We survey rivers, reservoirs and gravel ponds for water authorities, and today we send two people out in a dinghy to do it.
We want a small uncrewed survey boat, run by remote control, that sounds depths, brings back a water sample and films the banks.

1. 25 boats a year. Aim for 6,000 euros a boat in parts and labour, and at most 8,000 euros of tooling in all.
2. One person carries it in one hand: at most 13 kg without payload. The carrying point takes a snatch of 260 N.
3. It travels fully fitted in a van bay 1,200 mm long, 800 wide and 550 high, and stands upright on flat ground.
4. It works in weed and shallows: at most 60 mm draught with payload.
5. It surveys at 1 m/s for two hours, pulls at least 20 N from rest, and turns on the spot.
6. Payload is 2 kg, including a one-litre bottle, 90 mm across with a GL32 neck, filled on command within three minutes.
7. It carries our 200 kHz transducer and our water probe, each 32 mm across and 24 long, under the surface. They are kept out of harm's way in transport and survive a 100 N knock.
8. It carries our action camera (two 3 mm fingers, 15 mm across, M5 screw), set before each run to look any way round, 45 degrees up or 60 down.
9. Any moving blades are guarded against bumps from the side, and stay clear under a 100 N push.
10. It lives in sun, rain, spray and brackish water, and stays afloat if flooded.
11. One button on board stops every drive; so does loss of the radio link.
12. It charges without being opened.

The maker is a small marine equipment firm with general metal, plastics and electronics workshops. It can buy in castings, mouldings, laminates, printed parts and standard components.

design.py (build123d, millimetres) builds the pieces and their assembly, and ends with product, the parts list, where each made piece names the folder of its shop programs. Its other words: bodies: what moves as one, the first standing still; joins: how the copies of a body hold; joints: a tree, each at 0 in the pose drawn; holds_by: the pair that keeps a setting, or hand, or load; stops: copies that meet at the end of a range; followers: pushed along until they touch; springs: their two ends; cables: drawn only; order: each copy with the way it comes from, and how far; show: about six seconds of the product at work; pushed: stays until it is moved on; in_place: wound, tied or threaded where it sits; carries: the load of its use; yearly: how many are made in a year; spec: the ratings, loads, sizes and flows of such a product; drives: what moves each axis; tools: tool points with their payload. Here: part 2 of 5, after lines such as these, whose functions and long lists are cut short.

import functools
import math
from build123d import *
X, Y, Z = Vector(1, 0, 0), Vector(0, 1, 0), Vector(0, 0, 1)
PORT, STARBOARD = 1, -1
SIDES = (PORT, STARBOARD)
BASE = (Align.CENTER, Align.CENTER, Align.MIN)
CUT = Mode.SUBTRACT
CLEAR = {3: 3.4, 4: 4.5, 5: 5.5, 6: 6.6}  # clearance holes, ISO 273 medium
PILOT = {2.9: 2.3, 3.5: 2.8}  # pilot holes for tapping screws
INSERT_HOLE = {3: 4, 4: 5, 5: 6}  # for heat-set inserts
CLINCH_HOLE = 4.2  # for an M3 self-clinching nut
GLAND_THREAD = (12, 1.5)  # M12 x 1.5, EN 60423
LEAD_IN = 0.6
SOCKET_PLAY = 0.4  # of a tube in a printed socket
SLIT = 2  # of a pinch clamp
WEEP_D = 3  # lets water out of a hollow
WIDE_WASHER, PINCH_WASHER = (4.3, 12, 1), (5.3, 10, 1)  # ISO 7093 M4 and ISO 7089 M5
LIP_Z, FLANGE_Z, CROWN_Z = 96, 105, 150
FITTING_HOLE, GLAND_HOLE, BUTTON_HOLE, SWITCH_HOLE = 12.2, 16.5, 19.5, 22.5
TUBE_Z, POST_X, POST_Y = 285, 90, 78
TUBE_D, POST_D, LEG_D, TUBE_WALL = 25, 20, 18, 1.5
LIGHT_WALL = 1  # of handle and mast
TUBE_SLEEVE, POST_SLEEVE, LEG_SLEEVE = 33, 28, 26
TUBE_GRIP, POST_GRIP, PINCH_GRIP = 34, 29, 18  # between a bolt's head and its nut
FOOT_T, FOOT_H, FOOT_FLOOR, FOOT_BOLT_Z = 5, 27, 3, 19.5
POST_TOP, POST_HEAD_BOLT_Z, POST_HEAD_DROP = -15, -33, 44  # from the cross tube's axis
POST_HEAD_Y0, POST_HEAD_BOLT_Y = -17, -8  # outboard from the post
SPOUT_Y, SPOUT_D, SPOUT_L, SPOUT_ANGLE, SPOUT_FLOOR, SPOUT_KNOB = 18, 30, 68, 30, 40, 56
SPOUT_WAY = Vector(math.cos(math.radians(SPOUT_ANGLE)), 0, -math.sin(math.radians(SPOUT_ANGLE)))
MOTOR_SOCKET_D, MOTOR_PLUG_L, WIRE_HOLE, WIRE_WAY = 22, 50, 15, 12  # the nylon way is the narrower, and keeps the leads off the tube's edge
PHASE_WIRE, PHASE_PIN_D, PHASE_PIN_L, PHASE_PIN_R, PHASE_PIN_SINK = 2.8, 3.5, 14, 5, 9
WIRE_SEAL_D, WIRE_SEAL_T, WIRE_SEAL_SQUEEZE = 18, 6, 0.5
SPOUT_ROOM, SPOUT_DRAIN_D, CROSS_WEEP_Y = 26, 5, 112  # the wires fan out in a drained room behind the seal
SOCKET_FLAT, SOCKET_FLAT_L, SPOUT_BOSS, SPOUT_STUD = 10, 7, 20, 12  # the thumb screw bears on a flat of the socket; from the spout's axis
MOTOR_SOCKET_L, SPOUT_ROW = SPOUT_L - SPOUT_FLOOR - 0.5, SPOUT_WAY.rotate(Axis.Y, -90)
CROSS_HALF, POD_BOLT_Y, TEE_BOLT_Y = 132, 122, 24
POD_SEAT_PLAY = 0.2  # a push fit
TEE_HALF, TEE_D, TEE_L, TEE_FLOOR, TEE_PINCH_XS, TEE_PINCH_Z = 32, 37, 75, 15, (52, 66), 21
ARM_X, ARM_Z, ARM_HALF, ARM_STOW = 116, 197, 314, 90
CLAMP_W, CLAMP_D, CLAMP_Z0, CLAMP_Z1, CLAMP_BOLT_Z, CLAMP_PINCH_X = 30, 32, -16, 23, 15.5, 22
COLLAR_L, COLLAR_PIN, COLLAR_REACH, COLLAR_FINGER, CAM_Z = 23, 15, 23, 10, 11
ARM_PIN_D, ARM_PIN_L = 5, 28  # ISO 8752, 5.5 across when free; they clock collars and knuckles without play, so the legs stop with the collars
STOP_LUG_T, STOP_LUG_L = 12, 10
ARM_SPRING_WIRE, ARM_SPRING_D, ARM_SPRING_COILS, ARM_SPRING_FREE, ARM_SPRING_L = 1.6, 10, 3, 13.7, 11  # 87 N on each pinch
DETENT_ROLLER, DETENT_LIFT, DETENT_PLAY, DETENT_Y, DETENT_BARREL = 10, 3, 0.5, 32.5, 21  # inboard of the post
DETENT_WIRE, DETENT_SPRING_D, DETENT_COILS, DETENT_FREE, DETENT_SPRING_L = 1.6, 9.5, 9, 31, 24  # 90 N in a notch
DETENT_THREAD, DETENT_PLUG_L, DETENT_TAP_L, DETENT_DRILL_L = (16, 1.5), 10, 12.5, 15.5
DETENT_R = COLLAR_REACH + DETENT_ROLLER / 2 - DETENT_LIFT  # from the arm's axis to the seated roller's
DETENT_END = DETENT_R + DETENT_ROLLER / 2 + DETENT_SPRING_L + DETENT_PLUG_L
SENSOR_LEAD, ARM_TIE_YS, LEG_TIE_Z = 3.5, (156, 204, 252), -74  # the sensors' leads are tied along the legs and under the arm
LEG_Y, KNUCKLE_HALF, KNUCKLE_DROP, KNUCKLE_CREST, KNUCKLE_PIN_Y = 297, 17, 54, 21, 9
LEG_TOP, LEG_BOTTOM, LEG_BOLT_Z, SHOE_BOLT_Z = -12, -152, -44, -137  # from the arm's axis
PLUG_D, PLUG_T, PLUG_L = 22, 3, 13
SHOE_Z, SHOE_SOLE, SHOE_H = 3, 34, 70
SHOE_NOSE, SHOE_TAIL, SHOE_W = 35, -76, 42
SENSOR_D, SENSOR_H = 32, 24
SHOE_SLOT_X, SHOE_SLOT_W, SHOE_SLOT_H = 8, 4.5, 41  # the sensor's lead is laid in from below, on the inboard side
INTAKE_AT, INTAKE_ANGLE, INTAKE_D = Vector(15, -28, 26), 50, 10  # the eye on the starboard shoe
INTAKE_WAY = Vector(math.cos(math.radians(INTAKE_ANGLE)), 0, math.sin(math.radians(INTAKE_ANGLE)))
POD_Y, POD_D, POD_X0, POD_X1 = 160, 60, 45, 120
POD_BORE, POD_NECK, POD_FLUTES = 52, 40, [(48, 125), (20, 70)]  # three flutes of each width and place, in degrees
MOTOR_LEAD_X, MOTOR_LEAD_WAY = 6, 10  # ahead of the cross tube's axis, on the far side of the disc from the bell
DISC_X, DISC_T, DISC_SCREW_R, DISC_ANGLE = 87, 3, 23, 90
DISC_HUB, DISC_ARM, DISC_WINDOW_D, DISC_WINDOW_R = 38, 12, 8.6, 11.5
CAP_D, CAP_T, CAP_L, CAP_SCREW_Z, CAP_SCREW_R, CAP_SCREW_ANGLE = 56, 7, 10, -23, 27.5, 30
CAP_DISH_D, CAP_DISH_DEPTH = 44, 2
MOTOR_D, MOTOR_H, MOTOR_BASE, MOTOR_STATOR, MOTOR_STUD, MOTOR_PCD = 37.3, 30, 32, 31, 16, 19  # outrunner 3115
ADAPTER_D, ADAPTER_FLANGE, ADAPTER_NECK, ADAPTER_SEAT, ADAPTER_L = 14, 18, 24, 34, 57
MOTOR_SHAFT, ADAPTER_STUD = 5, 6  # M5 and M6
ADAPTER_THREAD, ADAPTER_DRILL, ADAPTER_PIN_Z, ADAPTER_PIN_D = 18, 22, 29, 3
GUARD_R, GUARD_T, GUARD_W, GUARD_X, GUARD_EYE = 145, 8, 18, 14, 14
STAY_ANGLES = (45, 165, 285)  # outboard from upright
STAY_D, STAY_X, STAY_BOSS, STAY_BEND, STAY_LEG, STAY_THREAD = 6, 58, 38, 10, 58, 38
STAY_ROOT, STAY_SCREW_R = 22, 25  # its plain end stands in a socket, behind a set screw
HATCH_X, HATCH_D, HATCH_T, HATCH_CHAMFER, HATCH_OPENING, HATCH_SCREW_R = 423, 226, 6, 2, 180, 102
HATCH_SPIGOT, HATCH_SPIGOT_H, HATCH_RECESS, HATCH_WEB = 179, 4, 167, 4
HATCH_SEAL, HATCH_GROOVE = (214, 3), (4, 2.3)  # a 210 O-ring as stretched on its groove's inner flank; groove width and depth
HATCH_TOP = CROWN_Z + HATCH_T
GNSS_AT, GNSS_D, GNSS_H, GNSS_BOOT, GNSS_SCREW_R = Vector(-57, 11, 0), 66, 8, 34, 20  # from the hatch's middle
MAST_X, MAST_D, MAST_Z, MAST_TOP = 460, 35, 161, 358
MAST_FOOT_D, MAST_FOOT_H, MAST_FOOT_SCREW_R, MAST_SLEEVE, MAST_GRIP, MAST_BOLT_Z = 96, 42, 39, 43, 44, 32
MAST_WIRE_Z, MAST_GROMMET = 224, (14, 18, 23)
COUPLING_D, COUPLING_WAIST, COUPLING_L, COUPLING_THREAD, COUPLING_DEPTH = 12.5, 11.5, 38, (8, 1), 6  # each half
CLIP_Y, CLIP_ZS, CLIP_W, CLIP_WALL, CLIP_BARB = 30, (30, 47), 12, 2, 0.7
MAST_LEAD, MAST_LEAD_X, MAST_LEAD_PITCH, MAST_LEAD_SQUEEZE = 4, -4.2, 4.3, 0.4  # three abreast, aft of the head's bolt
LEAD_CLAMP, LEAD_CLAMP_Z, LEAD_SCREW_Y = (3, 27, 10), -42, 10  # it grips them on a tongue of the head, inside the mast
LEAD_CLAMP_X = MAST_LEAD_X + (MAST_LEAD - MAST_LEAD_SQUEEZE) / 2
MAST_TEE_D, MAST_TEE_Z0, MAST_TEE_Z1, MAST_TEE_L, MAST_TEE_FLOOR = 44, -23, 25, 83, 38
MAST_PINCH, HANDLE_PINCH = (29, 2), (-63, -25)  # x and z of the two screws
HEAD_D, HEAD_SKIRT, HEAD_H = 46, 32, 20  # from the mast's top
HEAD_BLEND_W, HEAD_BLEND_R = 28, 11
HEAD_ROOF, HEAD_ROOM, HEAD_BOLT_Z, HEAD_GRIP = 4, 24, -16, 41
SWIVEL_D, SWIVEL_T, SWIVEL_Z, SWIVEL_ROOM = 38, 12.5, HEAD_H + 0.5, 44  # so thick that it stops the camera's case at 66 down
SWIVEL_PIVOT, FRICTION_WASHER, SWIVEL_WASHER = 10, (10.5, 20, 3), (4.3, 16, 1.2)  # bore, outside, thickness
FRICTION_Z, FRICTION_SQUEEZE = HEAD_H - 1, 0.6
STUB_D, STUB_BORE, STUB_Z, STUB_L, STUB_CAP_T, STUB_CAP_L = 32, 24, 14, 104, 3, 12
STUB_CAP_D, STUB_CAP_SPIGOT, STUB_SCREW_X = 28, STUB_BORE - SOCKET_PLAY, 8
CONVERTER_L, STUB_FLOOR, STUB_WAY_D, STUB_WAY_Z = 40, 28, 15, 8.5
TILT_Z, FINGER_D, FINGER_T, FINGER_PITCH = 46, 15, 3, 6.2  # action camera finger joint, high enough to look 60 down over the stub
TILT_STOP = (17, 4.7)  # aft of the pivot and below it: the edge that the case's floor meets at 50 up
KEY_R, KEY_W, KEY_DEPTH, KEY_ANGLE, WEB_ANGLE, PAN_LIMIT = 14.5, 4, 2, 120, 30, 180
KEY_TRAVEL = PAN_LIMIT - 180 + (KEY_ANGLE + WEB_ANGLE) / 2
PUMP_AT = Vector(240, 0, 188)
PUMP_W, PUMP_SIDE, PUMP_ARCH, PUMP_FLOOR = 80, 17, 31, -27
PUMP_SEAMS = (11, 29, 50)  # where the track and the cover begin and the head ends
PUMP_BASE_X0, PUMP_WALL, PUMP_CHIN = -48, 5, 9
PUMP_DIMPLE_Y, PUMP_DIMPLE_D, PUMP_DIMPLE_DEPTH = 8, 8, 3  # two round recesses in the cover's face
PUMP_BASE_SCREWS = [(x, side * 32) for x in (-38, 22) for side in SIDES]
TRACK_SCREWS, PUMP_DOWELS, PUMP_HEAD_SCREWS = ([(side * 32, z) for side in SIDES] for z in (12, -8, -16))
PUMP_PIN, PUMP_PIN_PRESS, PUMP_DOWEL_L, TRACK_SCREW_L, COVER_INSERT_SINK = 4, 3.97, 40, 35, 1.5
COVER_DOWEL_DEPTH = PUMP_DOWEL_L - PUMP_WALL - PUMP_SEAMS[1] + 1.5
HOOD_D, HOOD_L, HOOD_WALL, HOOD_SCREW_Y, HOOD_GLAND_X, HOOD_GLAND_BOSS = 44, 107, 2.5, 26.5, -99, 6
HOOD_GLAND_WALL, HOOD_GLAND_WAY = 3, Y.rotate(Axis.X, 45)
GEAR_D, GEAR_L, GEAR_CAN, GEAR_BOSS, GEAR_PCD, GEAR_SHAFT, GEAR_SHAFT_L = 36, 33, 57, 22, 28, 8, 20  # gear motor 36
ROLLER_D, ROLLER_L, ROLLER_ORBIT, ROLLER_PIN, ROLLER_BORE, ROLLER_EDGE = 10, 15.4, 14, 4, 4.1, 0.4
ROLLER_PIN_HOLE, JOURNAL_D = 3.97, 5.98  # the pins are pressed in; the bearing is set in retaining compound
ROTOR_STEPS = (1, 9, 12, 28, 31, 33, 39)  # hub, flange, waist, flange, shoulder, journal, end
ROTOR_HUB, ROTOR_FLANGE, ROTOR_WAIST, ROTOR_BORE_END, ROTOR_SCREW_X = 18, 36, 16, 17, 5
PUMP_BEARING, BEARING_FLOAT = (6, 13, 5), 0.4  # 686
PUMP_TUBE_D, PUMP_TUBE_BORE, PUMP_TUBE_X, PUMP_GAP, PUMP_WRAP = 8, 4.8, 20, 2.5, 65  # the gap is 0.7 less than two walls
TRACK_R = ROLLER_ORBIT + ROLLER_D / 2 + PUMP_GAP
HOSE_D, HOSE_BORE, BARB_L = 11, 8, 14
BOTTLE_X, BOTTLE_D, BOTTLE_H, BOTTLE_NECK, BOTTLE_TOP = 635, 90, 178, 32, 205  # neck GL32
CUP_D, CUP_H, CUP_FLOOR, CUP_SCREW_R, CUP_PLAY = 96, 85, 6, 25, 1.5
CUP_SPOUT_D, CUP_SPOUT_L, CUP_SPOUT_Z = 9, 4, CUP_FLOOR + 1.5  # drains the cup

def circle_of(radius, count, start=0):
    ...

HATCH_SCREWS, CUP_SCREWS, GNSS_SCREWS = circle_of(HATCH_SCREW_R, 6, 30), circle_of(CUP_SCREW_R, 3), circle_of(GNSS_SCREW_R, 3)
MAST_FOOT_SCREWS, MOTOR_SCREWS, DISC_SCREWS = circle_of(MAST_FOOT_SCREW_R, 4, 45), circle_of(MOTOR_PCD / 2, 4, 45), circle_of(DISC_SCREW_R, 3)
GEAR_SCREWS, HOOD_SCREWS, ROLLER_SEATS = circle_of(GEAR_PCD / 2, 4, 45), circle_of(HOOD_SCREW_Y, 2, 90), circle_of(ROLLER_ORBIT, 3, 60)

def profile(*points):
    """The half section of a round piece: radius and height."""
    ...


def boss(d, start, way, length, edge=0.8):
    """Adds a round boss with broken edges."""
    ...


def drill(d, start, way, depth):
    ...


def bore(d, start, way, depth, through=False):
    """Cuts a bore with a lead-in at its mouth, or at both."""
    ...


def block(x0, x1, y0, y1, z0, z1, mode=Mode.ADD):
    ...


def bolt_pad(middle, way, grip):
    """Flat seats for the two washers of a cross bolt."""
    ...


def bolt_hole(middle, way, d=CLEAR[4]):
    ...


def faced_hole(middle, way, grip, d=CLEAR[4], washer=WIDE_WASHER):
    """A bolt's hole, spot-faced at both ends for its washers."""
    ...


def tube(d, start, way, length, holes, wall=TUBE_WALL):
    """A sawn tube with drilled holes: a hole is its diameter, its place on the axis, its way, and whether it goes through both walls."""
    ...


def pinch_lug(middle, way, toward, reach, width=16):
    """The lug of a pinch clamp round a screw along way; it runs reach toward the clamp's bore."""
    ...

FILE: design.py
def make_cross_clamp():
    """Bolted to a post; its pinch is the arm's friction bearing, and the lug on its cheek stops the arm's collar."""
    post = X * (POST_X - ARM_X)
    with BuildPart() as clamp:
        boss(CLAMP_D, -Y * CLAMP_W / 2, Y, CLAMP_W)
        boss(POST_SLEEVE, post + Z * CLAMP_Z0, Z, CLAMP_Z1 - CLAMP_Z0)
        block(post.X, 0, -11, 11, -13, 13)
        pinch_lug(X * CLAMP_PINCH_X, Z, -X, 12, 24)
        bolt_pad(post + Z * CLAMP_BOLT_Z, Y, POST_GRIP)
        reach = CLAMP_W / 2 + STOP_LUG_L
        block(post.X, -POST_SLEEVE / 2 - 0.6, -reach, reach, -STOP_LUG_T / 2, STOP_LUG_T / 2)
        bore(POST_D + SOCKET_PLAY, post + Z * CLAMP_Z1, -Z, CLAMP_Z1 - CLAMP_Z0, True)
        bore(POST_D + 0.1, -Y * CLAMP_W / 2, Y, CLAMP_W, True)
        block(0, 40, -20, 20, -SLIT / 2, SLIT / 2, CUT)
        bolt_hole(X * CLAMP_PINCH_X, Z, CLEAR[5])
        faced_hole(post + Z * CLAMP_BOLT_Z, Y, POST_GRIP)
    return clamp.part


def make_detent_clamp():
    """The port cross clamp, with a barrel for the detent: roller and spring go in from aft, and a screw plug loads them."""
    mouth, end, pocket = Vector(-COLLAR_REACH - DETENT_PLAY, -DETENT_Y), Vector(-DETENT_END, -DETENT_Y), DETENT_ROLLER + DETENT_PLAY
    post, (d, pitch) = POST_X - ARM_X, DETENT_THREAD
    with BuildPart() as clamp:
        add(make_cross_clamp())
        boss(DETENT_BARREL, mouth, -X, mouth.X - end.X)
        with BuildSketch():  # web
            Polygon((mouth.X, -DETENT_Y), (mouth.X, -12), (post - 8, -9), (post - 13, -3), (post - 24, -DETENT_Y), align=None)
        extrude(amount=STOP_LUG_T / 2, both=True)
        with BuildSketch(Plane(mouth, x_dir=Y, z_dir=-X)):
            Rectangle(pocket, pocket)
        extrude(amount=mouth.X - end.X, mode=CUT)
        drill(d - pitch, end, X, DETENT_DRILL_L)  # printed at the thread's core size, and tapped
        drill(WEEP_D, (mouth + end) / 2, -Z, DETENT_BARREL)
    return clamp.part


def make_detent_spring():
    return make_ring(DETENT_SPRING_D - 2 * DETENT_WIRE, DETENT_SPRING_D, 0, DETENT_SPRING_L)


def make_arm_spring():
    """Under a clamp's nut, it keeps the pinch through creep and heat."""
    return make_ring(ARM_SPRING_D - 2 * ARM_SPRING_WIRE, ARM_SPRING_D, 0, ARM_SPRING_L)


def make_stop_collar():
    """Pinned to the arm beside a clamp, whose lug lies between its two fingers; the detent's roller runs on the cam that joins them."""
    stop, root = 180 - ARM_STOW / 2, DETENT_R - DETENT_ROLLER / math.sqrt(2)
    with BuildPart() as collar:
        with BuildSketch():
            for side in SIDES:
                with Locations(Rot(0, 0, side * stop) * Pos(0, -side * (STOP_LUG_T + COLLAR_FINGER) / 2)):
                    Rectangle(COLLAR_REACH, COLLAR_FINGER, align=(Align.MIN, Align.CENTER))
            Circle(COLLAR_REACH, mode=Mode.INTERSECT)
        extrude(amount=CAM_Z)
        with BuildSketch(Plane.XY.offset(CAM_Z)) as cam:
            Circle(COLLAR_REACH)
            with Locations((-ARM_PIN_D, 0)):
                Rectangle(COLLAR_REACH, 2 * COLLAR_REACH, align=(Align.MAX, Align.CENTER), mode=Mode.INTERSECT)
            with Locations([Rot(0, 0, side * stop) * Pos(root, 0) * Rot(0, 0, -45) for side in SIDES]):
                Rectangle(DETENT_ROLLER, DETENT_ROLLER, align=Align.MIN, mode=CUT)
            fillet([v for v in cam.vertices() if v.X < -ARM_PIN_D - 1], 1.5)
        extrude(amount=COLLAR_L - CAM_Z)
        boss(POST_SLEEVE, (0, 0, 0), Z, COLLAR_L)
        bore(POST_D + SOCKET_PLAY, (0, 0, 0), Z, COLLAR_L, True)
        bolt_hole(Z * COLLAR_PIN, Y, ARM_PIN_D)
    return collar.part


def make_centre_tee():
    with BuildPart() as tee:
        boss(TUBE_SLEEVE, -Y * TEE_HALF, Y, 2 * TEE_HALF)
        boss(TEE_D, -X * 4, X, TEE_L + 4, 1.5)
        with BuildSketch():  # webs
            Polygon((10, -TEE_HALF + 2), (17, -TEE_HALF + 2), (42, -14), (42, 14), (17, TEE_HALF - 2), (10, TEE_HALF - 2), align=None)
        extrude(amount=4, both=True)
        with BuildSketch(Plane.XZ):  # pinch lug
            with Locations((sum(TEE_PINCH_XS) / 2, TEE_PINCH_Z - 5)):
                RectangleRounded(28, 24, 6)
        extrude(amount=PINCH_GRIP / 2, both=True)
        for side in SIDES:
            bolt_pad(Y * side * TEE_BOLT_Y, Z, TUBE_GRIP)
        bore(TUBE_D + SOCKET_PLAY, -Y * TEE_HALF, Y, 2 * TEE_HALF, True)
        bore(TUBE_D + 0.1, X * TEE_L, -X, TEE_L - TEE_FLOOR)
        block(30, TEE_L, -SLIT / 2, SLIT / 2, 0, 40, CUT)
        for side in SIDES:
            faced_hole(Y * side * TEE_BOLT_Y, Z, TUBE_GRIP)
        for x in TEE_PINCH_XS:
            faced_hole((x, 0, TEE_PINCH_Z), Y, PINCH_GRIP)
    return tee.part


def make_knuckle():
    """Hangs a leg from the arm; Y points outboard."""
    with BuildPart() as knuckle:
        boss(POST_SLEEVE, -Y * KNUCKLE_HALF, Y, 2 * KNUCKLE_HALF)
        boss(LEG_SLEEVE, -Z * KNUCKLE_DROP, Z, KNUCKLE_DROP)
        boss(LEG_D + 2, (0, 0, 0), Z, KNUCKLE_CREST, 3)
        bolt_pad(Z * LEG_BOLT_Z, X, POST_GRIP)
        bore(POST_D + SOCKET_PLAY, -Y * KNUCKLE_HALF, Y, 2 * KNUCKLE_HALF, True)
        bore(LEG_D + SOCKET_PLAY, -Z * KNUCKLE_DROP, Z, KNUCKLE_DROP + LEG_TOP)
        drill(LEG_D - 2 * TUBE_WALL, (0, 0, 0), -Z, KNUCKLE_DROP)
        bolt_hole(Y * KNUCKLE_PIN_Y, X, ARM_PIN_D)
        faced_hole(Z * LEG_BOLT_Z, X, POST_GRIP)
    return knuckle.part


def make_arm_plug():
    r = POST_D / 2 - TUBE_WALL - SOCKET_PLAY / 2
    with BuildPart() as plug:
        revolve(profile((0, -PLUG_L), (r - LEAD_IN, -PLUG_L), (r, LEAD_IN - PLUG_L), (r, 0), (PLUG_D / 2, 0), (PLUG_D / 2, PLUG_T - 1),
                        (PLUG_D / 2 - 1, PLUG_T), (6, PLUG_T), (5, PLUG_T - 1), (0, PLUG_T - 1)), Axis.Z)
        bolt_hole(Z * (LEG_Y + KNUCKLE_PIN_Y - ARM_HALF), X, CLEAR[ARM_PIN_D])
    return plug.part


def shoe(side):
    """A streamlined shoe on a leg's end, with a sensor potted into its sole."""
    bolt = Z * (ARM_Z + SHOE_BOLT_Z - SHOE_Z)
    with BuildPart() as part:
        with BuildSketch():
            with BuildLine():
                ThreePointArc((0, -SHOE_W / 2), (0.6 * SHOE_NOSE, -0.3 * SHOE_W), (SHOE_NOSE, 0))
                ThreePointArc((SHOE_TAIL, 0), (0.55 * SHOE_TAIL, -0.38 * SHOE_W), (0, -SHOE_W / 2))
                mirror(about=Plane.XZ)
            make_face()
        extrude(amount=SHOE_SOLE)
        with BuildPart(mode=Mode.PRIVATE) as fin:
            with BuildSketch(Plane.XZ):
                with BuildLine():
                    ThreePointArc((-46, SHOE_SOLE - 2), (-30, 57), (-11, SHOE_H))
                    Polyline((-11, SHOE_H), (24, SHOE_H), (32, 48), (32, SHOE_SOLE - 2), (-46, SHOE_SOLE - 2))
                make_face()
            extrude(amount=POST_GRIP / 2, both=True)
            with BuildSketch():
                Polygon((-48, -6), (-14, -POST_GRIP / 2), (12, -POST_GRIP / 2), (33, -1), (33, 1),
                        (12, POST_GRIP / 2), (-14, POST_GRIP / 2), (-48, 6), align=None)
            extrude(amount=SHOE_H, mode=Mode.INTERSECT)
        add(fin.part)
        if side == STARBOARD:
            boss(INTAKE_D + 6, INTAKE_AT - INTAKE_WAY * 6, INTAKE_WAY, 12)
            boss(10, INTAKE_AT, Y, 14)
            bore(INTAKE_D + SOCKET_PLAY, INTAKE_AT + INTAKE_WAY * 6, -INTAKE_WAY, 12, True)
        bore(LEG_D + SOCKET_PLAY, Z * SHOE_H, -Z, SHOE_H + SHOE_Z - ARM_Z - LEG_BOTTOM)
        bore(SENSOR_D + SOCKET_PLAY, (0, 0, 0), Z, SENSOR_H)
        with BuildSketch():  # the tail is hollow from below
            Polygon((-21, -16), (-21, 16), (-40, 13.5), (SHOE_TAIL + 12, 3), (SHOE_TAIL + 12, -3), (-40, -13.5), align=None)
        extrude(amount=SHOE_SOLE - 4, mode=CUT)
        with BuildSketch():  # and so is the nose
            Polygon((19.5, -6.5), (27, -1.5), (27, 1.5), (19.5, 6.5), align=None)
        extrude(amount=SHOE_SOLE + 14, mode=CUT)
        with BuildPart(mode=CUT):  # and the fin, on both sides of the leg's socket
            with BuildSketch(Plane.XZ):
                Polygon((-43, SENSOR_H + 2), (21, SENSOR_H + 2), (21, SHOE_H - 3), (-10, SHOE_H - 3), (-27.5, 55), (-38, 41), align=None)
            extrude(amount=SHOE_W, both=True)
            with BuildSketch():
                Polygon((-43, -4.5), (-14, -11.5), (11, -11.5), (21, -5.5), (21, 5.5), (11, 11.5), (-14, 11.5), (-43, 4.5), align=None)
                Rectangle(LEG_SLEEVE - 1, SHOE_W, mode=CUT)
            extrude(amount=SHOE_H, mode=Mode.INTERSECT)
        drill(LEG_SLEEVE - 4, (0, 0, 0), Z, ARM_Z + LEG_BOTTOM - SHOE_Z - 4)
        drill(LEG_D - 2 * TUBE_WALL, (0, 0, 0), Z, SHOE_H)
        block(SHOE_SLOT_X - SHOE_SLOT_W / 2, SHOE_SLOT_X + SHOE_SLOT_W / 2, side * 6, -side * SHOE_W, 0, SHOE_SLOT_H, CUT)
        faced_hole(bolt, Y, POST_GRIP)
    return part.part


def make_starboard_shoe():
    return shoe(STARBOARD)


def make_port_shoe():
    return shoe(PORT)


# Pods

def stay_way(side, angle):
    return Vector(0, side * math.sin(math.radians(angle)), math.cos(math.radians(angle)))


CAP_SCREW_WAYS = [stay_way(side, CAP_SCREW_ANGLE) for side in SIDES]


def pod(side):
    """A motor pod about the boat's X axis, in one with its post's head: a long sleeve, twice bolted, takes the cross tube,
    a socket under it the post, and a slanted spout the motor's socket."""
    r, inboard = POD_D / 2, -Y * side
    mouth, inner_bolt, post, spout, weep, bolt = (X * POST_X + inboard * (POD_Y - y) for y in (
        POST_Y + POST_HEAD_Y0, POST_Y + POST_HEAD_BOLT_Y, POST_Y, POST_Y + SPOUT_Y, CROSS_WEEP_Y, POD_BOLT_Y))
    knob, cross_bolts = spout + SPOUT_WAY * SPOUT_KNOB, [(bolt, Z, TUBE_GRIP), (inner_bolt, X, TUBE_GRIP), (post + Z * POST_HEAD_BOLT_Z, Y, POST_GRIP)]
    with BuildPart() as part:
        boss(POD_D, X * POD_X0, X, POD_X1 - POD_X0, 1.5)
        boss(TUBE_SLEEVE, mouth, -inboard, abs(mouth.Y))
        boss(POST_SLEEVE, post, -Z, POST_HEAD_DROP)
        boss(SPOUT_D, spout, SPOUT_WAY, SPOUT_L)
        boss(14, knob, -inboard, SPOUT_BOSS)
        for joint in cross_bolts:
            bolt_pad(*joint)
        for angle in STAY_ANGLES:
            boss(GUARD_EYE, X * STAY_X, stay_way(side, angle), STAY_BOSS)
        bore(POD_BORE, X * POD_X1, -X, POD_X1 - DISC_X)
        bore(POD_NECK, X * POD_X0, X, DISC_X - POD_X0)
        for width, angle in POD_FLUTES:
            with BuildSketch(Plane(X * POD_X0, x_dir=stay_way(side, angle), z_dir=X)) as flutes:
                with PolarLocations(0, 3):
                    Polygon((1, 0), *(X.rotate(Axis.Z, way * width / 2) * POD_D for way in (-1, 1)), align=None)
                Circle(POD_BORE / 2 - 0.5, mode=Mode.INTERSECT)
                fillet([v for v in flutes.vertices() if math.hypot(v.X, v.Y) > POD_NECK / 2], 2)
            extrude(amount=DISC_X - POD_X0, mode=CUT)
        bore(TUBE_D + POD_SEAT_PLAY, mouth, -inboard, CROSS_HALF - POST_Y - POST_HEAD_Y0)
        bore(POST_D + SOCKET_PLAY, post - Z * POST_HEAD_DROP, Z, POST_HEAD_DROP + POST_TOP)
        drill(MOTOR_LEAD_WAY, X * (POST_X + MOTOR_LEAD_X), inboard, r + 2)
        bore(MOTOR_SOCKET_D + SOCKET_PLAY, spout + SPOUT_WAY * SPOUT_L, -SPOUT_WAY, SPOUT_L - SPOUT_FLOOR)
        drill(WIRE_SEAL_D, spout + SPOUT_WAY * SPOUT_ROOM, SPOUT_WAY, SPOUT_L)
        drill(WIRE_WAY, spout, SPOUT_WAY, SPOUT_L)
        drill(INSERT_HOLE[5], knob, -inboard, SPOUT_BOSS)
        drill(SPOUT_DRAIN_D, spout + SPOUT_WAY * (SPOUT_FLOOR - 1), -SPOUT_ROW, SPOUT_D)  # at the duct's lowest point
        drill(SPOUT_DRAIN_D, weep, -Z, TUBE_SLEEVE)  # under the cross tube's weep hole
        for joint in cross_bolts:
            faced_hole(*joint)
        for angle in STAY_ANGLES:
            way = stay_way(side, angle)
            bore(STAY_D + 0.3, X * STAY_X + way * STAY_BOSS, -way, STAY_BOSS - STAY_ROOT)
            drill(INSERT_HOLE[4], X * POD_X0 + way * STAY_SCREW_R, X, 7)
            drill(4.2, X * POD_X0 + way * STAY_SCREW_R, X, STAY_X - POD_X0)
        for i in range(3):
            drill(PILOT[2.9], X * DISC_X + stay_way(side, DISC_ANGLE + 120 * i) * DISC_SCREW_R, -X, 9)
        for way in CAP_SCREW_WAYS:
            drill(CLEAR[3], X * (POD_X1 + CAP_SCREW_Z), way, r)
            drill(6.2, X * (POD_X1 + CAP_SCREW_Z) + way * CAP_SCREW_R, way, r)
        drill(WEEP_D, X * (DISC_X + 2 * DISC_T), -Z, r)
    return part.part


def make_port_pod():
    return pod(PORT)


def make_starboard_pod():
    return pod(STARBOARD)


def make_pod_cap():
    """A sliding fit in the pod's nose, held by a screw in each of its two tongues."""
    r = POD_BORE / 2 - SOCKET_PLAY / 2
    with BuildPart() as cap:
        revolve(profile((0, 0), (r - 2.5, 0), (r - 2.5, -CAP_L), (r - LEAD_IN, -CAP_L), (r, LEAD_IN - CAP_L),
                        (r, 0), (CAP_D / 2, 0), (CAP_D / 2, CAP_T - 2), (CAP_D / 2 - 2, CAP_T), (CAP_DISH_D / 2, CAP_T),
                        (CAP_DISH_D / 2 - CAP_DISH_DEPTH, CAP_T - CAP_DISH_DEPTH), (0, CAP_T - CAP_DISH_DEPTH)), Axis.Z)
        with BuildSketch():  # tongues
            for side in SIDES:
                with Locations(Rot(0, 0, side * CAP_SCREW_ANGLE)):
                    Rectangle(CAP_D, 8, align=(Align.MIN, Align.CENTER))
            Circle(r, mode=Mode.INTERSECT)
            Circle(19, mode=CUT)
        extrude(amount=CAP_SCREW_Z - 4)
        with BuildSketch():  # air inlets between three spokes
            Circle(18.5)
            Circle(5, mode=CUT)
            with PolarLocations(10, 3):
                Rectangle(20, 4, mode=CUT)
        extrude(amount=CAP_T, mode=CUT)
        for side in SIDES:
            drill(PILOT[2.9], Z * CAP_SCREW_Z, X.rotate(Axis.Z, side * CAP_SCREW_ANGLE), CAP_D / 2)
    return cap.part


def make_motor_disc():
    """A hub with four windows on three arms; the motor's wires come forward through one window."""
    with BuildPart() as disc:
        with BuildSketch():
            with PolarLocations(POD_BORE / 4, 3):
                Rectangle(POD_BORE / 2, DISC_ARM)
            Circle(POD_BORE / 2 - 0.2, mode=Mode.INTERSECT)
            Circle(DISC_HUB / 2)
            Circle(4, mode=CUT)  # clears the shaft's circlip
            with PolarLocations(DISC_WINDOW_R, 4):
                Circle(DISC_WINDOW_D / 2, mode=CUT)
            with Locations(MOTOR_SCREWS):
                Circle(CLEAR[3] / 2, mode=CUT)
            with PolarLocations(DISC_SCREW_R + 3, 3):
                SlotCenterToCenter(6, CLEAR[3], mode=CUT)
        extrude(amount=DISC_T)
    return disc.part


def make_propeller_adapter():
    """Screws onto the motor's M5 shaft; the propeller sits on its M6 stud."""
    shaft, core, stud = MOTOR_SHAFT / 2, MOTOR_SHAFT / 2 - 0.4, ADAPTER_STUD / 2
    with BuildPart() as adapter:
        revolve(profile((shaft, 0), (ADAPTER_D / 2 - 0.5, 0), (ADAPTER_D / 2, 0.5), (ADAPTER_D / 2, ADAPTER_NECK - 2), (ADAPTER_FLANGE / 2, ADAPTER_NECK),
                        (ADAPTER_FLANGE / 2, ADAPTER_SEAT), (stud, ADAPTER_SEAT), (stud, ADAPTER_L - 0.7), (stud - 0.7, ADAPTER_L), (0, ADAPTER_L),
                        (0, ADAPTER_DRILL + 0.6 * core), (core, ADAPTER_DRILL), (core, ADAPTER_THREAD), (shaft, ADAPTER_THREAD)), Axis.Z)
        bolt_hole(Z * ADAPTER_PIN_Z, X, ADAPTER_PIN_D)  # for a tommy bar
    return adapter.part


def make_stay():
    """Rises along Z from the pod and bends aft through the guard, where it is threaded M6."""
    top = GUARD_R - STAY_ROOT
    with BuildPart() as stay:
        with BuildLine():
            FilletPolyline((0, 0, 0), (0, 0, top), (-STAY_LEG, 0, top), radius=STAY_BEND)
        with BuildSketch():
            Circle(STAY_D / 2)
        sweep()
    return stay.part


def make_guard():
    with BuildPart() as guard:
        with BuildSketch(Plane.XZ):
            with Locations((GUARD_R, GUARD_W / 2)):
                RectangleRounded(GUARD_T, GUARD_W, 3)
        revolve(axis=Axis.Z)
        for p in circle_of(GUARD_R, len(STAY_ANGLES)):
            boss(GUARD_EYE, p, Z, GUARD_W)
            bore(CLEAR[STAY_D], p, Z, GUARD_W, True)
    return guard.part


# Hatch and mast

HATCH_HOLES = [*((p, CLEAR[5]) for p in HATCH_SCREWS),
               *((p + X * (MAST_X - HATCH_X), CLEAR[4]) for p in MAST_FOOT_SCREWS),
               *((p + GNSS_AT, CLEAR[4]) for p in GNSS_SCREWS)]
HATCH_SEAL_R = (HATCH_SEAL[0] + HATCH_GROOVE[0]) / 2


def make_hatch():
    r, web, (width, depth) = HATCH_D / 2, HATCH_T - HATCH_WEB, HATCH_GROOVE
    spigot, inner, outer = HATCH_SPIGOT / 2, HATCH_SEAL_R - width / 2, HATCH_SEAL_R + width / 2
    with BuildPart() as hatch:
        revolve(profile((0, web), (HATCH_RECESS / 2, web), (HATCH_RECESS / 2, -HATCH_SPIGOT_H),
                        (spigot - LEAD_IN, -HATCH_SPIGOT_H), (spigot, LEAD_IN - HATCH_SPIGOT_H),
                        (spigot, 0), (inner, 0), (inner, depth), (outer, depth), (outer, 0), (r, 0),
                        (r, HATCH_T - HATCH_CHAMFER), (r - HATCH_CHAMFER, HATCH_T), (0, HATCH_T)), Axis.Z)
        for p, d in HATCH_HOLES:
            drill(d, p, Z, HATCH_T)
    return hatch.part

def make_mast_foot():
    r, sleeve, floor = MAST_FOOT_D / 2, MAST_SLEEVE / 2, MAST_Z - HATCH_TOP
    with BuildPart() as foot:
        revolve(profile((0, 0), (r, 0), (r, FOOT_T - 1), (r - 1, FOOT_T), (32, FOOT_T), (sleeve, 20),
                        (sleeve, MAST_FOOT_H - 1), (sleeve - 1, MAST_FOOT_H), (0, MAST_FOOT_H)), Axis.Z)
        for plane in (Plane.XZ, Plane.YZ):  # ribs
            with BuildSketch(plane):
                Polygon((2 - r, 2), (r - 2, 2), (r - 2, FOOT_T + 1), (sleeve - 1, 26), (1 - sleeve, 26), (2 - r, FOOT_T + 1), align=None)
            extrude(amount=2.5, both=True)
        with BuildSketch(Plane.YZ):  # clips for the couplings
            seat, gap = COUPLING_WAIST / 2, COUPLING_WAIST / 2 - CLIP_BARB
            with Locations((sleeve + 0.5, sum(CLIP_ZS) / 2)):
                Rectangle(4, CLIP_ZS[1] - CLIP_ZS[0] + 6)
            with Locations([(CLIP_Y, z) for z in CLIP_ZS]):
                Circle(seat + CLIP_WALL)
                Circle(seat, mode=CUT)
                Polygon((0, -gap), (3.5, -gap), (9, -gap - 3), (9, gap + 3), (3.5, gap), (0, gap), align=None, mode=CUT)
        extrude(amount=CLIP_W / 2, both=True)
        bolt_pad(Z * MAST_BOLT_Z, X, MAST_GRIP)
        bore(MAST_D + SOCKET_PLAY, Z * MAST_FOOT_H, -Z, MAST_FOOT_H - floor)
        faced_hole(Z * MAST_BOLT_Z, X, MAST_GRIP)
        drill(WEEP_D, Z * (floor + 0.5), Y, MAST_FOOT_D)
        for p in MAST_FOOT_SCREWS:
            drill(CLEAR[4], p, Z, FOOT_T)
    return foot.part


MAST_L = MAST_TOP - MAST_Z
MAST_HOLES = [(CLEAR[4], Z * (HATCH_TOP + MAST_BOLT_Z - MAST_Z), X, True), (MAST_GROMMET[1], Z * (MAST_WIRE_Z - MAST_Z), Y, False),
              (CLEAR[4], Z * (MAST_L + HEAD_BOLT_Z), Y, True)]


def make_mast():
    return tube(MAST_D, (0, 0, 0), Z, MAST_L, MAST_HOLES, LIGHT_WALL)


def make_mast_tee():
    upright, lying = Vector(MAST_PINCH[0], 0, MAST_PINCH[1]), Vector(HANDLE_PINCH[0], 0, HANDLE_PINCH[1])
    with BuildPart() as tee:
        boss(MAST_TEE_D, Z * MAST_TEE_Z0, Z, MAST_TEE_Z1 - MAST_TEE_Z0, 1.5)
        boss(MAST_TEE_D - 3, -X * MAST_TEE_L, X, MAST_TEE_L, 1.5)
        pinch_lug(upright, Y, -X, 14, 22)
        pinch_lug(lying, Y, Z, 14, 20)
        bore(MAST_D + 0.1, Z * MAST_TEE_Z0, Z, MAST_TEE_Z1 - MAST_TEE_Z0, True)
        bore(TUBE_D + 0.1, -X * MAST_TEE_L, X, MAST_TEE_L - MAST_TEE_FLOOR)
        drill(TUBE_D - 4, -X * MAST_TEE_D / 2, -X, MAST_TEE_L)
        drill(TUBE_SLEEVE, -X * MAST_TEE_D / 2, -X, MAST_TEE_FLOOR - MAST_TEE_D / 2 - 3)  # hollow behind the handle's end
        block(0, 50, -SLIT / 2, SLIT / 2, MAST_TEE_Z0, MAST_TEE_Z1, CUT)
        block(-MAST_TEE_L, -32, -SLIT / 2, SLIT / 2, -40, 0, CUT)
        for screw in (upright, lying):
            faced_hole(screw, Y, PINCH_GRIP, CLEAR[5], PINCH_WASHER)
    return tee.part


def finger(y, root, thickness=FINGER_T):
    """A finger of the camera joint, from the pivot at the origin to its root."""
    with BuildPart() as part:
        with BuildSketch(Plane.XZ.offset(-y)):
            Circle(FINGER_D / 2)
            with Locations((0, root / 2)):
                Rectangle(FINGER_D, abs(root))
            Circle(2.6, mode=CUT)
        extrude(amount=thickness / 2, both=True)
    return part.part


FINGER_GRIP = FINGER_PITCH + FINGER_T / 2  # from the middle to an outer finger's face


def key_arc(middle, angle, z0, z1, play=0):
    """An arc of the pan key's track, that many degrees long."""
    inner, outer = KEY_R - KEY_W / 2 - play, KEY_R + KEY_W / 2 + play
    return Solid.revolve(profile((inner, z0), (outer, z0), (outer, z1), (inner, z1)), angle, Axis.Z).rotate(Axis.Z, middle - angle / 2)


def make_pan_key():
    with BuildPart() as key:
        add(key_arc(180, KEY_ANGLE, HEAD_H - KEY_DEPTH + 0.2, SWIVEL_Z + KEY_DEPTH - 0.3))
    return key.part


def lead_tongue():
    """Hangs from the head into the mast, and ends below the skirt in an anvil with a channel for the three leads."""
    r, height, floor = MAST_D / 2 - LIGHT_WALL - LEAD_IN, LEAD_CLAMP[2], LEAD_CLAMP_X - MAST_LEAD + MAST_LEAD_SQUEEZE
    foot, half = LEAD_CLAMP_Z - height / 2, 1.5 * MAST_LEAD_PITCH
    with BuildPart() as tongue:
        boss(2 * r, Z * foot, Z, 1 - foot)
        drill(HEAD_ROOM, Z * (foot + height), Z, -foot)
        block(LEAD_CLAMP_X, r, -r, r, foot, 1, CUT)
        block(floor - 3, r, -r, r, foot + height, 1, CUT)
        block(floor, r, -half, half, foot, 1, CUT)
        for side in SIDES:
            drill(PILOT[2.9], (LEAD_CLAMP_X, side * LEAD_SCREW_Y, LEAD_CLAMP_Z), -X, r)
    return tongue.part


def make_lead_clamp():
    thickness, width, height = LEAD_CLAMP
    with BuildPart() as clamp:
        with BuildSketch():
            RectangleRounded(height, width, 2)
            with Locations([(0, side * LEAD_SCREW_Y) for side in SIDES]):
                Circle(CLEAR[3] / 2, mode=CUT)
        extrude(amount=thickness)
    return clamp.part


def make_camera_head():
    """Caps the mast. Its stub houses the video converter, and the camera's swivel turns on its roof."""
    r, tail = HEAD_D / 2, Vector(-STUB_L, 0, STUB_Z)
    with BuildPart() as blend:  # runs the stub's underside into the skirt
        with BuildSketch(Plane.XZ):
            with BuildLine():
                ThreePointArc((-78, 0), (-48, -9), (-21, 2 - HEAD_SKIRT))
                Polyline((-21, 2 - HEAD_SKIRT), (-8, 2 - HEAD_SKIRT), (-8, STUB_Z), (-78, STUB_Z), (-78, 0))
            make_face()
        extrude(amount=HEAD_BLEND_W / 2, both=True)
        fillet(blend.edges().filter_by(GeomType.CIRCLE), HEAD_BLEND_R)
    with BuildPart() as head:
        revolve(profile((0, -HEAD_SKIRT), (r - 1, -HEAD_SKIRT), (r, 1 - HEAD_SKIRT), (r, 6), (r - 2, HEAD_H - 2), (r - 4, HEAD_H), (0, HEAD_H)), Axis.Z)
        boss(STUB_D, tail, X, STUB_L - 8, 2)
        add(blend.part)
        drill(SWIVEL_ROOM, Z * HEAD_H, Z, STUB_D)
        drill(FRICTION_WASHER[1] + 2, Z * FRICTION_Z, Z, HEAD_ROOF)
        add(key_arc(180, KEY_ANGLE + 2 * KEY_TRAVEL, HEAD_H - KEY_DEPTH, HEAD_H, 0.3), mode=CUT)
        bore(MAST_D + SOCKET_PLAY, -Z * HEAD_SKIRT, Z, HEAD_SKIRT)
        add(lead_tongue())
        drill(HEAD_ROOM, (0, 0, 0), Z, HEAD_H - HEAD_ROOF)
        bore(SWIVEL_PIVOT + SOCKET_PLAY, Z * FRICTION_Z, -Z, HEAD_ROOF)
        bore(STUB_BORE, tail, X, STUB_L - STUB_FLOOR)
        drill(STUB_WAY_D, Z * STUB_WAY_Z, -X, STUB_FLOOR)
        faced_hole(Z * HEAD_BOLT_Z, Y, HEAD_GRIP)
        drill(CLEAR[3], tail + X * STUB_SCREW_X, -Z, STUB_D)
        drill(6.2, tail + (STUB_SCREW_X, 0, 1 - STUB_D / 2), -Z, 2)
    return head.part


def make_camera_swivel():
    """Pans on a rubber washer; its three fingers take the camera. Heights are from the mast's top."""
    pivot, foot = Z * TILT_Z, Z * (HEAD_H - HEAD_ROOF)
    with BuildPart() as swivel:
        boss(SWIVEL_D, Z * SWIVEL_Z, Z, SWIVEL_T)
        drill(FRICTION_WASHER[1] + 2, Z * FRICTION_Z, Z, FRICTION_WASHER[2] - FRICTION_SQUEEZE)
        add(key_arc(180, 360 - WEB_ANGLE, SWIVEL_Z, SWIVEL_Z + KEY_DEPTH, 0.3), mode=CUT)
        boss(SWIVEL_PIVOT, foot, Z, HEAD_ROOF + SWIVEL_T, 0.4)
        for i in (-1, 0, 1):
            add(finger(i * FINGER_PITCH, SWIVEL_Z + SWIVEL_T - 1 - TILT_Z).moved(Location(pivot)))
        block(-TILT_STOP[0], -7, -6, 6, SWIVEL_Z + SWIVEL_T - 1, TILT_Z - TILT_STOP[1])  # the step that stops the case
        boss(13, pivot + Y * (FINGER_GRIP - 1), Y, 5, 0.4)
        with BuildSketch(Plane(pivot + Y * FINGER_GRIP, x_dir=X, z_dir=Y)):  # the M5 cap nut is bonded into this pocket
            RegularPolygon(4.05, 6, major_radius=False)
        extrude(amount=5, mode=CUT)
        drill(5.2, pivot, Y, 15)
        drill(INSERT_HOLE[4], foot, Z, 7.8)
    return swivel.part


def make_stub_cap():
    """Closes the stub; tapped M12 x 1.5 for the gland."""
    r, rim, thread = STUB_CAP_SPIGOT / 2, STUB_CAP_D / 2, GLAND_THREAD[0] / 2
    with BuildPart() as cap:
        revolve(profile((thread, -STUB_CAP_L), (r - LEAD_IN, -STUB_CAP_L), (r, LEAD_IN - STUB_CAP_L), (r, 0), (rim, 0),
                        (rim, STUB_CAP_T - 1), (rim - 1, STUB_CAP_T), (thread, STUB_CAP_T)), Axis.Z)
        drill(3, (-r, 0, -STUB_SCREW_X), X, r)  # tapped M3
    return cap.part


# Pump and cup

def pump_tube_path():
    """The tube's centre line: in from starboard, over the rotor, out to port."""
    r, wrap = TRACK_R - PUMP_TUBE_D / 2, math.radians(PUMP_WRAP)
    back = r * math.cos(wrap) / (1 - math.cos(wrap))
    leave, level = Vector(PUMP_TUBE_X, r * math.sin(wrap), r * math.cos(wrap)), (r + back) * math.sin(wrap)
    with BuildLine() as path:
        Line((PUMP_TUBE_X, -PUMP_W / 2, 0), (PUMP_TUBE_X, -level, 0))
        TangentArc((PUMP_TUBE_X, -level, 0), (leave.X, -leave.Y, leave.Z), tangent=Y)
        ThreePointArc((leave.X, -leave.Y, leave.Z), (PUMP_TUBE_X, 0, r), leave)
        TangentArc((PUMP_TUBE_X, level, 0), leave, tangent=-Y)
        Line((PUMP_TUBE_X, level, 0), (PUMP_TUBE_X, PUMP_W / 2, 0))
    return path.wire()


def pump_slice(x0, x1):
    """A length of the arched head, with broken edges at its seams."""
    half = PUMP_W / 2
    with BuildPart() as part:
        with BuildSketch(Plane.YZ.offset(x0)) as outline:
            with BuildLine():
                Polyline((half, PUMP_SIDE), (half, PUMP_FLOOR), (-half, PUMP_FLOOR), (-half, PUMP_SIDE))
                ThreePointArc((-half, PUMP_SIDE), (0, PUMP_ARCH), (half, PUMP_SIDE))
            make_face()
            fillet(outline.vertices().group_by(Axis.Y)[-1], 6)
        extrude(amount=x1 - x0)
        chamfer(part.faces().filter_by(Axis.X).edges(), 0.8)
    return part.part


def pump_rooms():
    """Cuts the rotor's chamber, the tube's way and the holes of the long screws and dowels."""
    drill(2 * TRACK_R, (0, 0, 0), X, PUMP_SEAMS[1])
    y, z, _ = Vector(0, TRACK_R - 0.1).rotate(Axis.Z, -PUMP_WRAP)  # the track is whole up to here, so one roller always seals
    with BuildSketch(Plane.YZ.offset(PUMP_TUBE_X), mode=Mode.PRIVATE) as way:
        Polygon((-29, -4), (29, -4), (29, 4), (24, 5), (y, z), (-y, z), (-24, 5), (-29, 4), align=None)
    extrude(way.sketch, amount=6.5, both=True, mode=CUT)
    drill(PUMP_TUBE_D - 0.3, (PUMP_TUBE_X, -PUMP_W, 0), Y, 2 * PUMP_W)  # grips the tube's ends
    for d, places in ((PUMP_PIN, TRACK_SCREWS), (PUMP_PIN_PRESS, PUMP_DOWELS), (CLEAR[3], PUMP_HEAD_SCREWS)):
        for y, z in places:
            drill(d, (0, y, z), X, PUMP_SEAMS[1])


def make_pump_body():
    with BuildPart() as body:
        add(pump_slice(0, PUMP_SEAMS[1]))
        block(PUMP_SEAMS[0], PUMP_SEAMS[2], -PUMP_W, PUMP_W, 0, 2 * PUMP_ARCH, CUT)
        pump_rooms()
        drill(WEEP_D, (PUMP_TUBE_X, 0, 1 - TRACK_R), Y, PUMP_W)
    return body.part


def make_pump_track():
    """The head's top, against which the rollers pinch the tube."""
    with BuildPart() as track:
        add(pump_slice(*PUMP_SEAMS[:2]))
        split(bisect_by=Plane.XY)
        pump_rooms()
    return track.part


def make_pump_cover():
    _, x0, x1 = PUMP_SEAMS
    with BuildPart() as cover:
        add(pump_slice(x0, x1))
        block(x1 - 5, x1, -PUMP_W, PUMP_W, PUMP_FLOOR, PUMP_FLOOR + PUMP_CHIN, CUT)
        for side in SIDES:
            bore(PUMP_DIMPLE_D, (x1, side * PUMP_DIMPLE_Y, 0), -X, PUMP_DIMPLE_DEPTH)
        bore(ROTOR_FLANGE + 3, X * x0, X, ROTOR_STEPS[5] - x0)
        bore(PUMP_BEARING[1], X * ROTOR_STEPS[5], X, PUMP_BEARING[2] + BEARING_FLOAT)  # H7; the 686 bearing floats in it
        drill(PUMP_BEARING[1] - 2.5, X * x0, X, ROTOR_STEPS[6] + 1.5 - x0)
        for y, z in TRACK_SCREWS + PUMP_HEAD_SCREWS:
            drill(CLEAR[4], (x0, y, z), X, COVER_INSERT_SINK)
            drill(INSERT_HOLE[3], (x0, y, z), X, 9)
        for y, z in PUMP_DOWELS:
            bore(PUMP_PIN, (x0, y, z), X, COVER_DOWEL_DEPTH + 1)
        with BuildSketch(Plane.YZ.offset(x0)):  # hollows round the bearing's boss
            Circle(TRACK_R + 3)
            Circle(PUMP_BEARING[1] / 2 + 4, mode=CUT)
            with PolarLocations(TRACK_R / 2 + 2, 4):
                Rectangle(TRACK_R + 4, 4, mode=CUT)
        extrude(amount=x1 - x0 - 8, mode=CUT)
    return cover.part


def make_pump_base():
    """Stands on the deck, with the gear motor behind its upright and the head in front."""
    deck, half, end = CROWN_Z - PUMP_AT.Z, PUMP_W / 2 + 1, PUMP_SEAMS[2]
    (aft, _), (fore, _) = PUMP_BASE_SCREWS[0], PUMP_BASE_SCREWS[-1]
    with BuildPart() as base:
        with BuildSketch(Plane.XY.offset(deck)):
            with Locations(((PUMP_BASE_X0 + end) / 2, 0)):
                RectangleRounded(end - PUMP_BASE_X0, 2 * half, 3)
        extrude(amount=PUMP_FLOOR - deck)
        with BuildSketch(Plane.XY.offset(deck)):  # pocket
            with Locations(((PUMP_BASE_X0 + end) / 2, 0)):
                RectangleRounded(end - PUMP_BASE_X0 - 10, 48, 5)
            with Locations(((aft + fore) / 2, 0)):
                RectangleRounded(fore - aft - 18, 2 * half - 10, 5)
        extrude(amount=PUMP_FLOOR - deck - 4, mode=CUT)
        with BuildSketch(Plane.YZ.offset(-PUMP_WALL)):
            with Locations((0, -6)):
                RectangleRounded(PUMP_W - 4, 48, 5)
            Circle(HOOD_D / 2 + 2)
        extrude(amount=PUMP_WALL)
        bore(GEAR_BOSS, -X * PUMP_WALL, X, PUMP_WALL)  # H7
        for p in GEAR_SCREWS:
            drill(CLEAR[3], (0, p.X, p.Y), -X, PUMP_WALL)
            drill(6.2, (0, p.X, p.Y), -X, 2)
        for y, z in PUMP_HEAD_SCREWS:
            drill(CLEAR[3], (0, y, z), -X, PUMP_WALL)
        for y, z in TRACK_SCREWS + PUMP_DOWELS:
            bore(PUMP_PIN, (-PUMP_WALL, y, z), X, PUMP_WALL)
        for side in SIDES:
            drill(CLEAR[3], (0, side * HOOD_SCREW_Y, 0), -X, PUMP_WALL)
            drill(6.2, (0, side * HOOD_SCREW_Y, 0), -X, 2)
        for x, y in PUMP_BASE_SCREWS:
            drill(CLEAR[4], (x, y, deck), Z, PUMP_FLOOR - deck)
            drill(8.5, (x, y, deck + FOOT_T), Z, PUMP_FLOOR - deck - FOOT_T)
    return base.part


def make_pump_hood():
    front = -X * PUMP_WALL
    with BuildPart() as hood:
        boss(HOOD_D, front, -X, HOOD_L, 1)
        with BuildSketch(Plane.YZ.offset(-PUMP_WALL)):
            SlotCenterToCenter(2 * HOOD_SCREW_Y, 9)
        extrude(amount=-9)
        boss(25, X * HOOD_GLAND_X, HOOD_GLAND_WAY, HOOD_D / 2 + HOOD_GLAND_BOSS)
        bore(HOOD_D - 2 * HOOD_WALL, front, -X, HOOD_L - HOOD_WALL)
        with BuildSketch(Plane(X * HOOD_GLAND_X, x_dir=X.cross(HOOD_GLAND_WAY), z_dir=HOOD_GLAND_WAY)):  # pocket of the gland's nut
            RegularPolygon(8.7, 6, major_radius=False)
        extrude(amount=HOOD_D / 2 + HOOD_GLAND_BOSS - HOOD_GLAND_WALL, mode=CUT)
        drill(FITTING_HOLE, X * HOOD_GLAND_X, HOOD_GLAND_WAY, HOOD_D)
        drill(WEEP_D, X * HOOD_GLAND_X, -Z, HOOD_D)
        for side in SIDES:
            drill(4, front + Y * side * HOOD_SCREW_Y, -X, 7.5)
    return hood.part


def make_pump_rotor():
    hub, flange, waist, outer, shoulder, journal, end = ROTOR_STEPS
    r, rim, seat = GEAR_SHAFT / 2, ROTOR_FLANGE / 2, JOURNAL_D / 2
    with BuildPart() as rotor:
        revolve(profile((r, hub), (ROTOR_HUB / 2 - 0.5, hub), (ROTOR_HUB / 2, hub + 0.5), (ROTOR_HUB / 2, flange),
                        (rim, flange), (rim, waist), (ROTOR_WAIST / 2, waist),
                        (ROTOR_WAIST / 2, outer), (rim, outer), (rim, shoulder), (seat + 1, shoulder), (seat + 1, journal), (seat, journal), (seat, end - 0.4),
                        (seat - 0.4, end), (0, end), (0, ROTOR_BORE_END + 2.3), (r, ROTOR_BORE_END)), Axis.Z)
        for p in ROLLER_SEATS:
            drill(ROLLER_PIN_HOLE, p, Z, end)
        drill(4, Z * ROTOR_SCREW_X, X, ROTOR_HUB)
    return rotor.part


def make_pump_roller():
    with BuildPart() as roller:
        boss(ROLLER_D, (0, 0, 0), Z, ROLLER_L, ROLLER_EDGE)
        drill(ROLLER_BORE, (0, 0, 0), Z, ROLLER_L)
    return roller.part


def make_cup():
    r, inner = CUP_D / 2, (BOTTLE_D + CUP_PLAY) / 2
    with BuildPart() as cup:
        revolve(profile((0, 0), (r - 1, 0), (r, 1), (r, CUP_H - 0.5), (r - 0.5, CUP_H), (inner + LEAD_IN, CUP_H),
                        (inner, CUP_H - 2), (inner, CUP_FLOOR), (0, CUP_FLOOR)), Axis.Z)
        for p in CUP_SCREWS:
            drill(CLEAR[4], p, Z, CUP_FLOOR)
            drill(9, p + Z * CUP_FLOOR / 2, Z, CUP_FLOOR)
        with BuildSketch(Plane.XY.offset(CUP_FLOOR)):  # the bottle stands on the floor's rim and three ribs
            Circle(BOTTLE_D / 2 - 14)
            with PolarLocations(BOTTLE_D / 4, 3):
                Rectangle(BOTTLE_D / 2, 14, mode=CUT)
        extrude(amount=2 - CUP_FLOOR, mode=CUT)
        boss(CUP_SPOUT_D, (inner, 0, CUP_SPOUT_Z), X, r - inner + CUP_SPOUT_L)
        drill(5, (inner - 3, 0, CUP_SPOUT_Z), X, 2 * CUP_SPOUT_D)
    return cup.part


# Standard parts

CAP_HEADS = {3: (5.5, 2.5), 4: (7, 3), 5: (8.5, 4)}  # ISO 4762: head, key
BUTTON_HEADS = {3: (5.7, 1.65, 2), 4: (7.6, 2.2, 2.5), 5: (9.5, 2.75, 3)}  # ISO 7380: head, height, key
PAN_HEADS = {2.9: (5.5, 2.4), 3.5: (6.6, 2.9)}  # ISO 7049: head, height
LOCK_NUTS = {4: (7, 3.2, 5), 5: (8, 4.7, 6.2), 6: (10, 5.2, 7)}


def hexagon(flats, z, height, mode=Mode.ADD):
    with BuildSketch(Plane.XY.offset(z), mode=Mode.PRIVATE) as outline:
        RegularPolygon(flats / 2, 6, major_radius=False)
    extrude(outline.sketch, amount=height, mode=mode)


def shank(d, length):
    return [(0, -length), (0.38 * d, -length), (d / 2, 0.12 * d - length), (d / 2, 0)]


def make_cap_screw(d, length):
    head, key = CAP_HEADS[d]
    with BuildPart() as screw:
        revolve(profile(*shank(d, length), (head / 2, 0), (head / 2, 0.9 * d), (0.45 * head, d), (0, d)), Axis.Z)
        hexagon(key, 0.45 * d, d, CUT)
    return screw.part


def make_button_screw(d, length):
    head, height, key = BUTTON_HEADS[d]
    with BuildPart() as screw:
        revolve(profile(*shank(d, length), (head / 2, 0), (head / 2, 0.15 * height), (0.38 * head, 0.66 * height), (0.22 * head, height), (0, height)), Axis.Z)
        hexagon(key, 0.4 * height, height, CUT)
    return screw.part


def make_tapping_screw(d, length):
    head, height = PAN_HEADS[d]
    with BuildPart() as screw:
        revolve(profile((0, -length), (0.1 * d, -length), (d / 2, 0.8 * d - length), (d / 2, 0), (head / 2, 0),
                        (head / 2, 0.58 * height), (0.33 * head, height), (0, height)), Axis.Z)
        with Locations((0, 0, height)):
            Box(0.55 * head, 0.7, height, mode=CUT)
            Box(0.7, 0.55 * head, height, mode=CUT)
    return screw.part


def make_shoulder_screw(d, length, thread, tip):
    with BuildPart() as screw:
        r = d / 2 - 0.01
        end = [(x, z - length) for x, z in shank(thread, tip)]
        revolve(profile(*end, (r - 0.3, -length), (r, 0.3 - length), (r, 0), (3.5, 0), (3.5, 2.6), (3.1, 3), (0, 3)), Axis.Z)
        hexagon(2.5, 1, 2, CUT)
    return screw.part


def make_set_screw(d, length):
    with BuildPart() as screw:
        revolve(profile(*shank(d, length), (0, 0)), Axis.Z)
        hexagon(d / 2, -d / 2, d, CUT)
    return screw.part


def make_nut(d, flats, height):
    with BuildPart() as nut:
        hexagon(flats, 0, height)
        drill(d, (0, 0, 0), Z, height)
    return nut.part


def make_lock_nut(d, flange=0):
    flats, body, height = LOCK_NUTS[d]
    with BuildPart() as nut:
        hexagon(flats, 0, body)
        Cylinder(0.46 * flats, height, align=BASE)
        if flange:
            Cylinder(flange / 2, 1.2, align=BASE)
        drill(d, (0, 0, 0), Z, height)
    return nut.part


def make_cap_nut():
    with BuildPart() as nut:
        hexagon(8, 0, 4)
        Cylinder(3.8, 6.2, align=BASE)
        with Locations((0, 0, 6.2)):
            Sphere(3.75)
        drill(5, (0, 0, 0), Z, 6)
    return nut.part


def make_ring(inside, outside, z0, z1):
    """A washer, a threaded insert, a bearing's ring or a sleeve."""
    with BuildPart() as ring:
        revolve(profile((inside / 2, z0), (outside / 2, z0), (outside / 2, z1), (inside / 2, z1)), Axis.Z)
    return ring.part


def make_dowel(d, length):
    with BuildPart() as dowel:
        boss(d, (0, 0, 0), Z, length, 0.4)
    return dowel.part


def make_washer(sizes):
    """Lies under the head or nut at whose place it stands."""
    inside, outside, thickness = sizes
    return make_ring(inside, outside, -thickness, 0)


def make_spring_pin(d, length):
    """As it sits in its hole, about its middle."""
    with BuildPart() as pin:
        boss(d, -Z * length / 2, Z, length, d / 10)
        bolt_hole((0, 0, 0), Z, 0.6 * d)
        block(0, d, -0.3, 0.3, -length, length, CUT)
    return pin.part


def make_screw_plug(d, length):
    with BuildPart() as plug:
        revolve(profile((0, -length), (d / 2 - 1, -length), (d / 2, 1 - length), (d / 2, 0), (d / 2 + 2, 0), (d / 2 + 2, 2), (d / 2 + 1, 3), (0, 3)), Axis.Z)
        hexagon(d / 2, -3, 6, CUT)
    return plug.part


def make_o_ring(inside, cord):
    with BuildPart() as ring:
        Torus((inside + cord) / 2, cord / 2)
    return ring.part


def make_round(*points):
    """A bought part that is round all over."""
    with BuildPart() as part:
        revolve(profile(*points), Axis.Z)
    return part.part


def make_clinch_nut():
    return make_round((1.5, -0.9), (CLINCH_HOLE / 2, -0.9), (CLINCH_HOLE / 2, 0), (3.15, 0), (3.15, 1.5), (1.5, 1.5))


def make_grommet(sizes, tube_d):
    """A rubber grommet as it lies in the wall of a tube that runs along X."""
    way, hole, flange = sizes
    r, inner = tube_d / 2, tube_d / 2 - LIGHT_WALL
    with BuildPart() as grommet:
        for d, r0, r1 in ((flange, r, r + 1.8), (hole, inner, r), (flange, inner - 1.8, inner)):
            with BuildPart():
                with BuildSketch(Plane.YZ):
                    Circle(r1)
                    Circle(r0, mode=CUT)
                extrude(amount=d, both=True)
                Cylinder(d / 2, tube_d, align=BASE, mode=Mode.INTERSECT)
        drill(way, (0, 0, 0), Z, tube_d)
    return grommet.part


def make_disc_grommet():
    """Lines the window that the motor's three wires pass."""
    r, way = DISC_WINDOW_D / 2 + 0.2, 1.1 * PHASE_WIRE
    return make_round((way, -1), (r + 0.7, -1), (r + 0.7, 0), (r, 0), (r, DISC_T), (way, DISC_T))


def make_hose_tie():
    """Drawn tight into the hose, behind the barb."""
    r = HOSE_D / 2 - 0.3
    with BuildPart() as tie:
        add(make_ring(2 * r, 2 * r + 2, -1.25, 1.25))
        block(r + 0.3, r + 3.6, -2.5, 2.5, -2.35, 2.35)
    return tie.part


def make_cable_tie(tube_d):
    """Drawn tight round a tube and the sensor's lead, which lies on its X side."""
    with BuildPart() as tie:
        for grow, mode in ((1, Mode.ADD), (0, CUT)):
            with BuildSketch(mode=Mode.PRIVATE) as loop:
                r, small, reach = tube_d / 2 + grow, SENSOR_LEAD / 2 + grow, (tube_d + SENSOR_LEAD) / 2
                touch = X.rotate(Axis.Z, math.degrees(math.acos((r - small) / reach)))
                a, b = touch * r, X * reach + touch * small
                Polygon((a.X, -a.Y), (b.X, -b.Y), (b.X, b.Y), (a.X, a.Y), align=None)
                Circle(r)
                with Locations((reach, 0)):
                    Circle(small)
            extrude(loop.sketch, amount=1.25, both=True, mode=mode)
        block(-2.5, 2.5, tube_d / 2 + 0.3, tube_d / 2 + 3.6, -2.35, 2.35)
    return tie.part


def make_knob(d, height, neck, length):
    """A lobed knob with an M5 stud of that length, or with an M5 nut if it has none."""
    with BuildPart() as knob:
        boss(d, Z * neck, Z, height, 1.2)
        with PolarLocations(d / 2 + 1.8, 8):
            Cylinder(2.6, 2 * (neck + height), mode=CUT)
        Cylinder(5, neck + 1, align=BASE)
        if length:
            revolve(profile(*shank(5, length), (0, 0)), Axis.Z)
            bore(0.4 * d, Z * (neck + height), -Z, 1.5)
        else:
            drill(5, (0, 0, 0), Z, neck + height)
    return knob.part


def make_gland(thread, flats, height, cable):
    with BuildPart() as gland:
        revolve(profile((0, -8), (thread / 2, -8), (thread / 2, 5.5), (0.55 * flats, 6), (0.55 * flats, height - 6), (0.4 * flats, height), (0, height)),
                Axis.Z)
        hexagon(flats, 0, 3.5)
        drill(cable, -Z * 8, Z, height + 8)
    return gland.part


# Bought units

def make_motor_stator():
    """The outrunner's cross-shaped base and bearing tube."""
    with BuildPart() as stator:
        with BuildSketch():
            Circle(MOTOR_BASE / 2)
            with PolarLocations(DISC_WINDOW_R + 4, 4):
                SlotCenterToCenter(8, DISC_WINDOW_D, mode=CUT)
        extrude(amount=4)
        Cylinder(6.2, MOTOR_H - 3, align=BASE)
        for p in MOTOR_SCREWS:
            drill(3, p, Z, 4)
        drill(11, (0, 0, 0), Z, MOTOR_H)
    return stator.part


def make_motor_windings():
    with BuildPart() as windings:
        with Locations((0, 0, MOTOR_H / 2 + 1)):
            Cylinder(MOTOR_STATOR / 2, 15)
            Cylinder(MOTOR_STATOR / 2 - 1, 21)
            Cylinder(6.2, MOTOR_H, mode=CUT)
            with PolarLocations(13, 12):
                Box(9, 1.2, MOTOR_H, mode=CUT)
    return windings.part
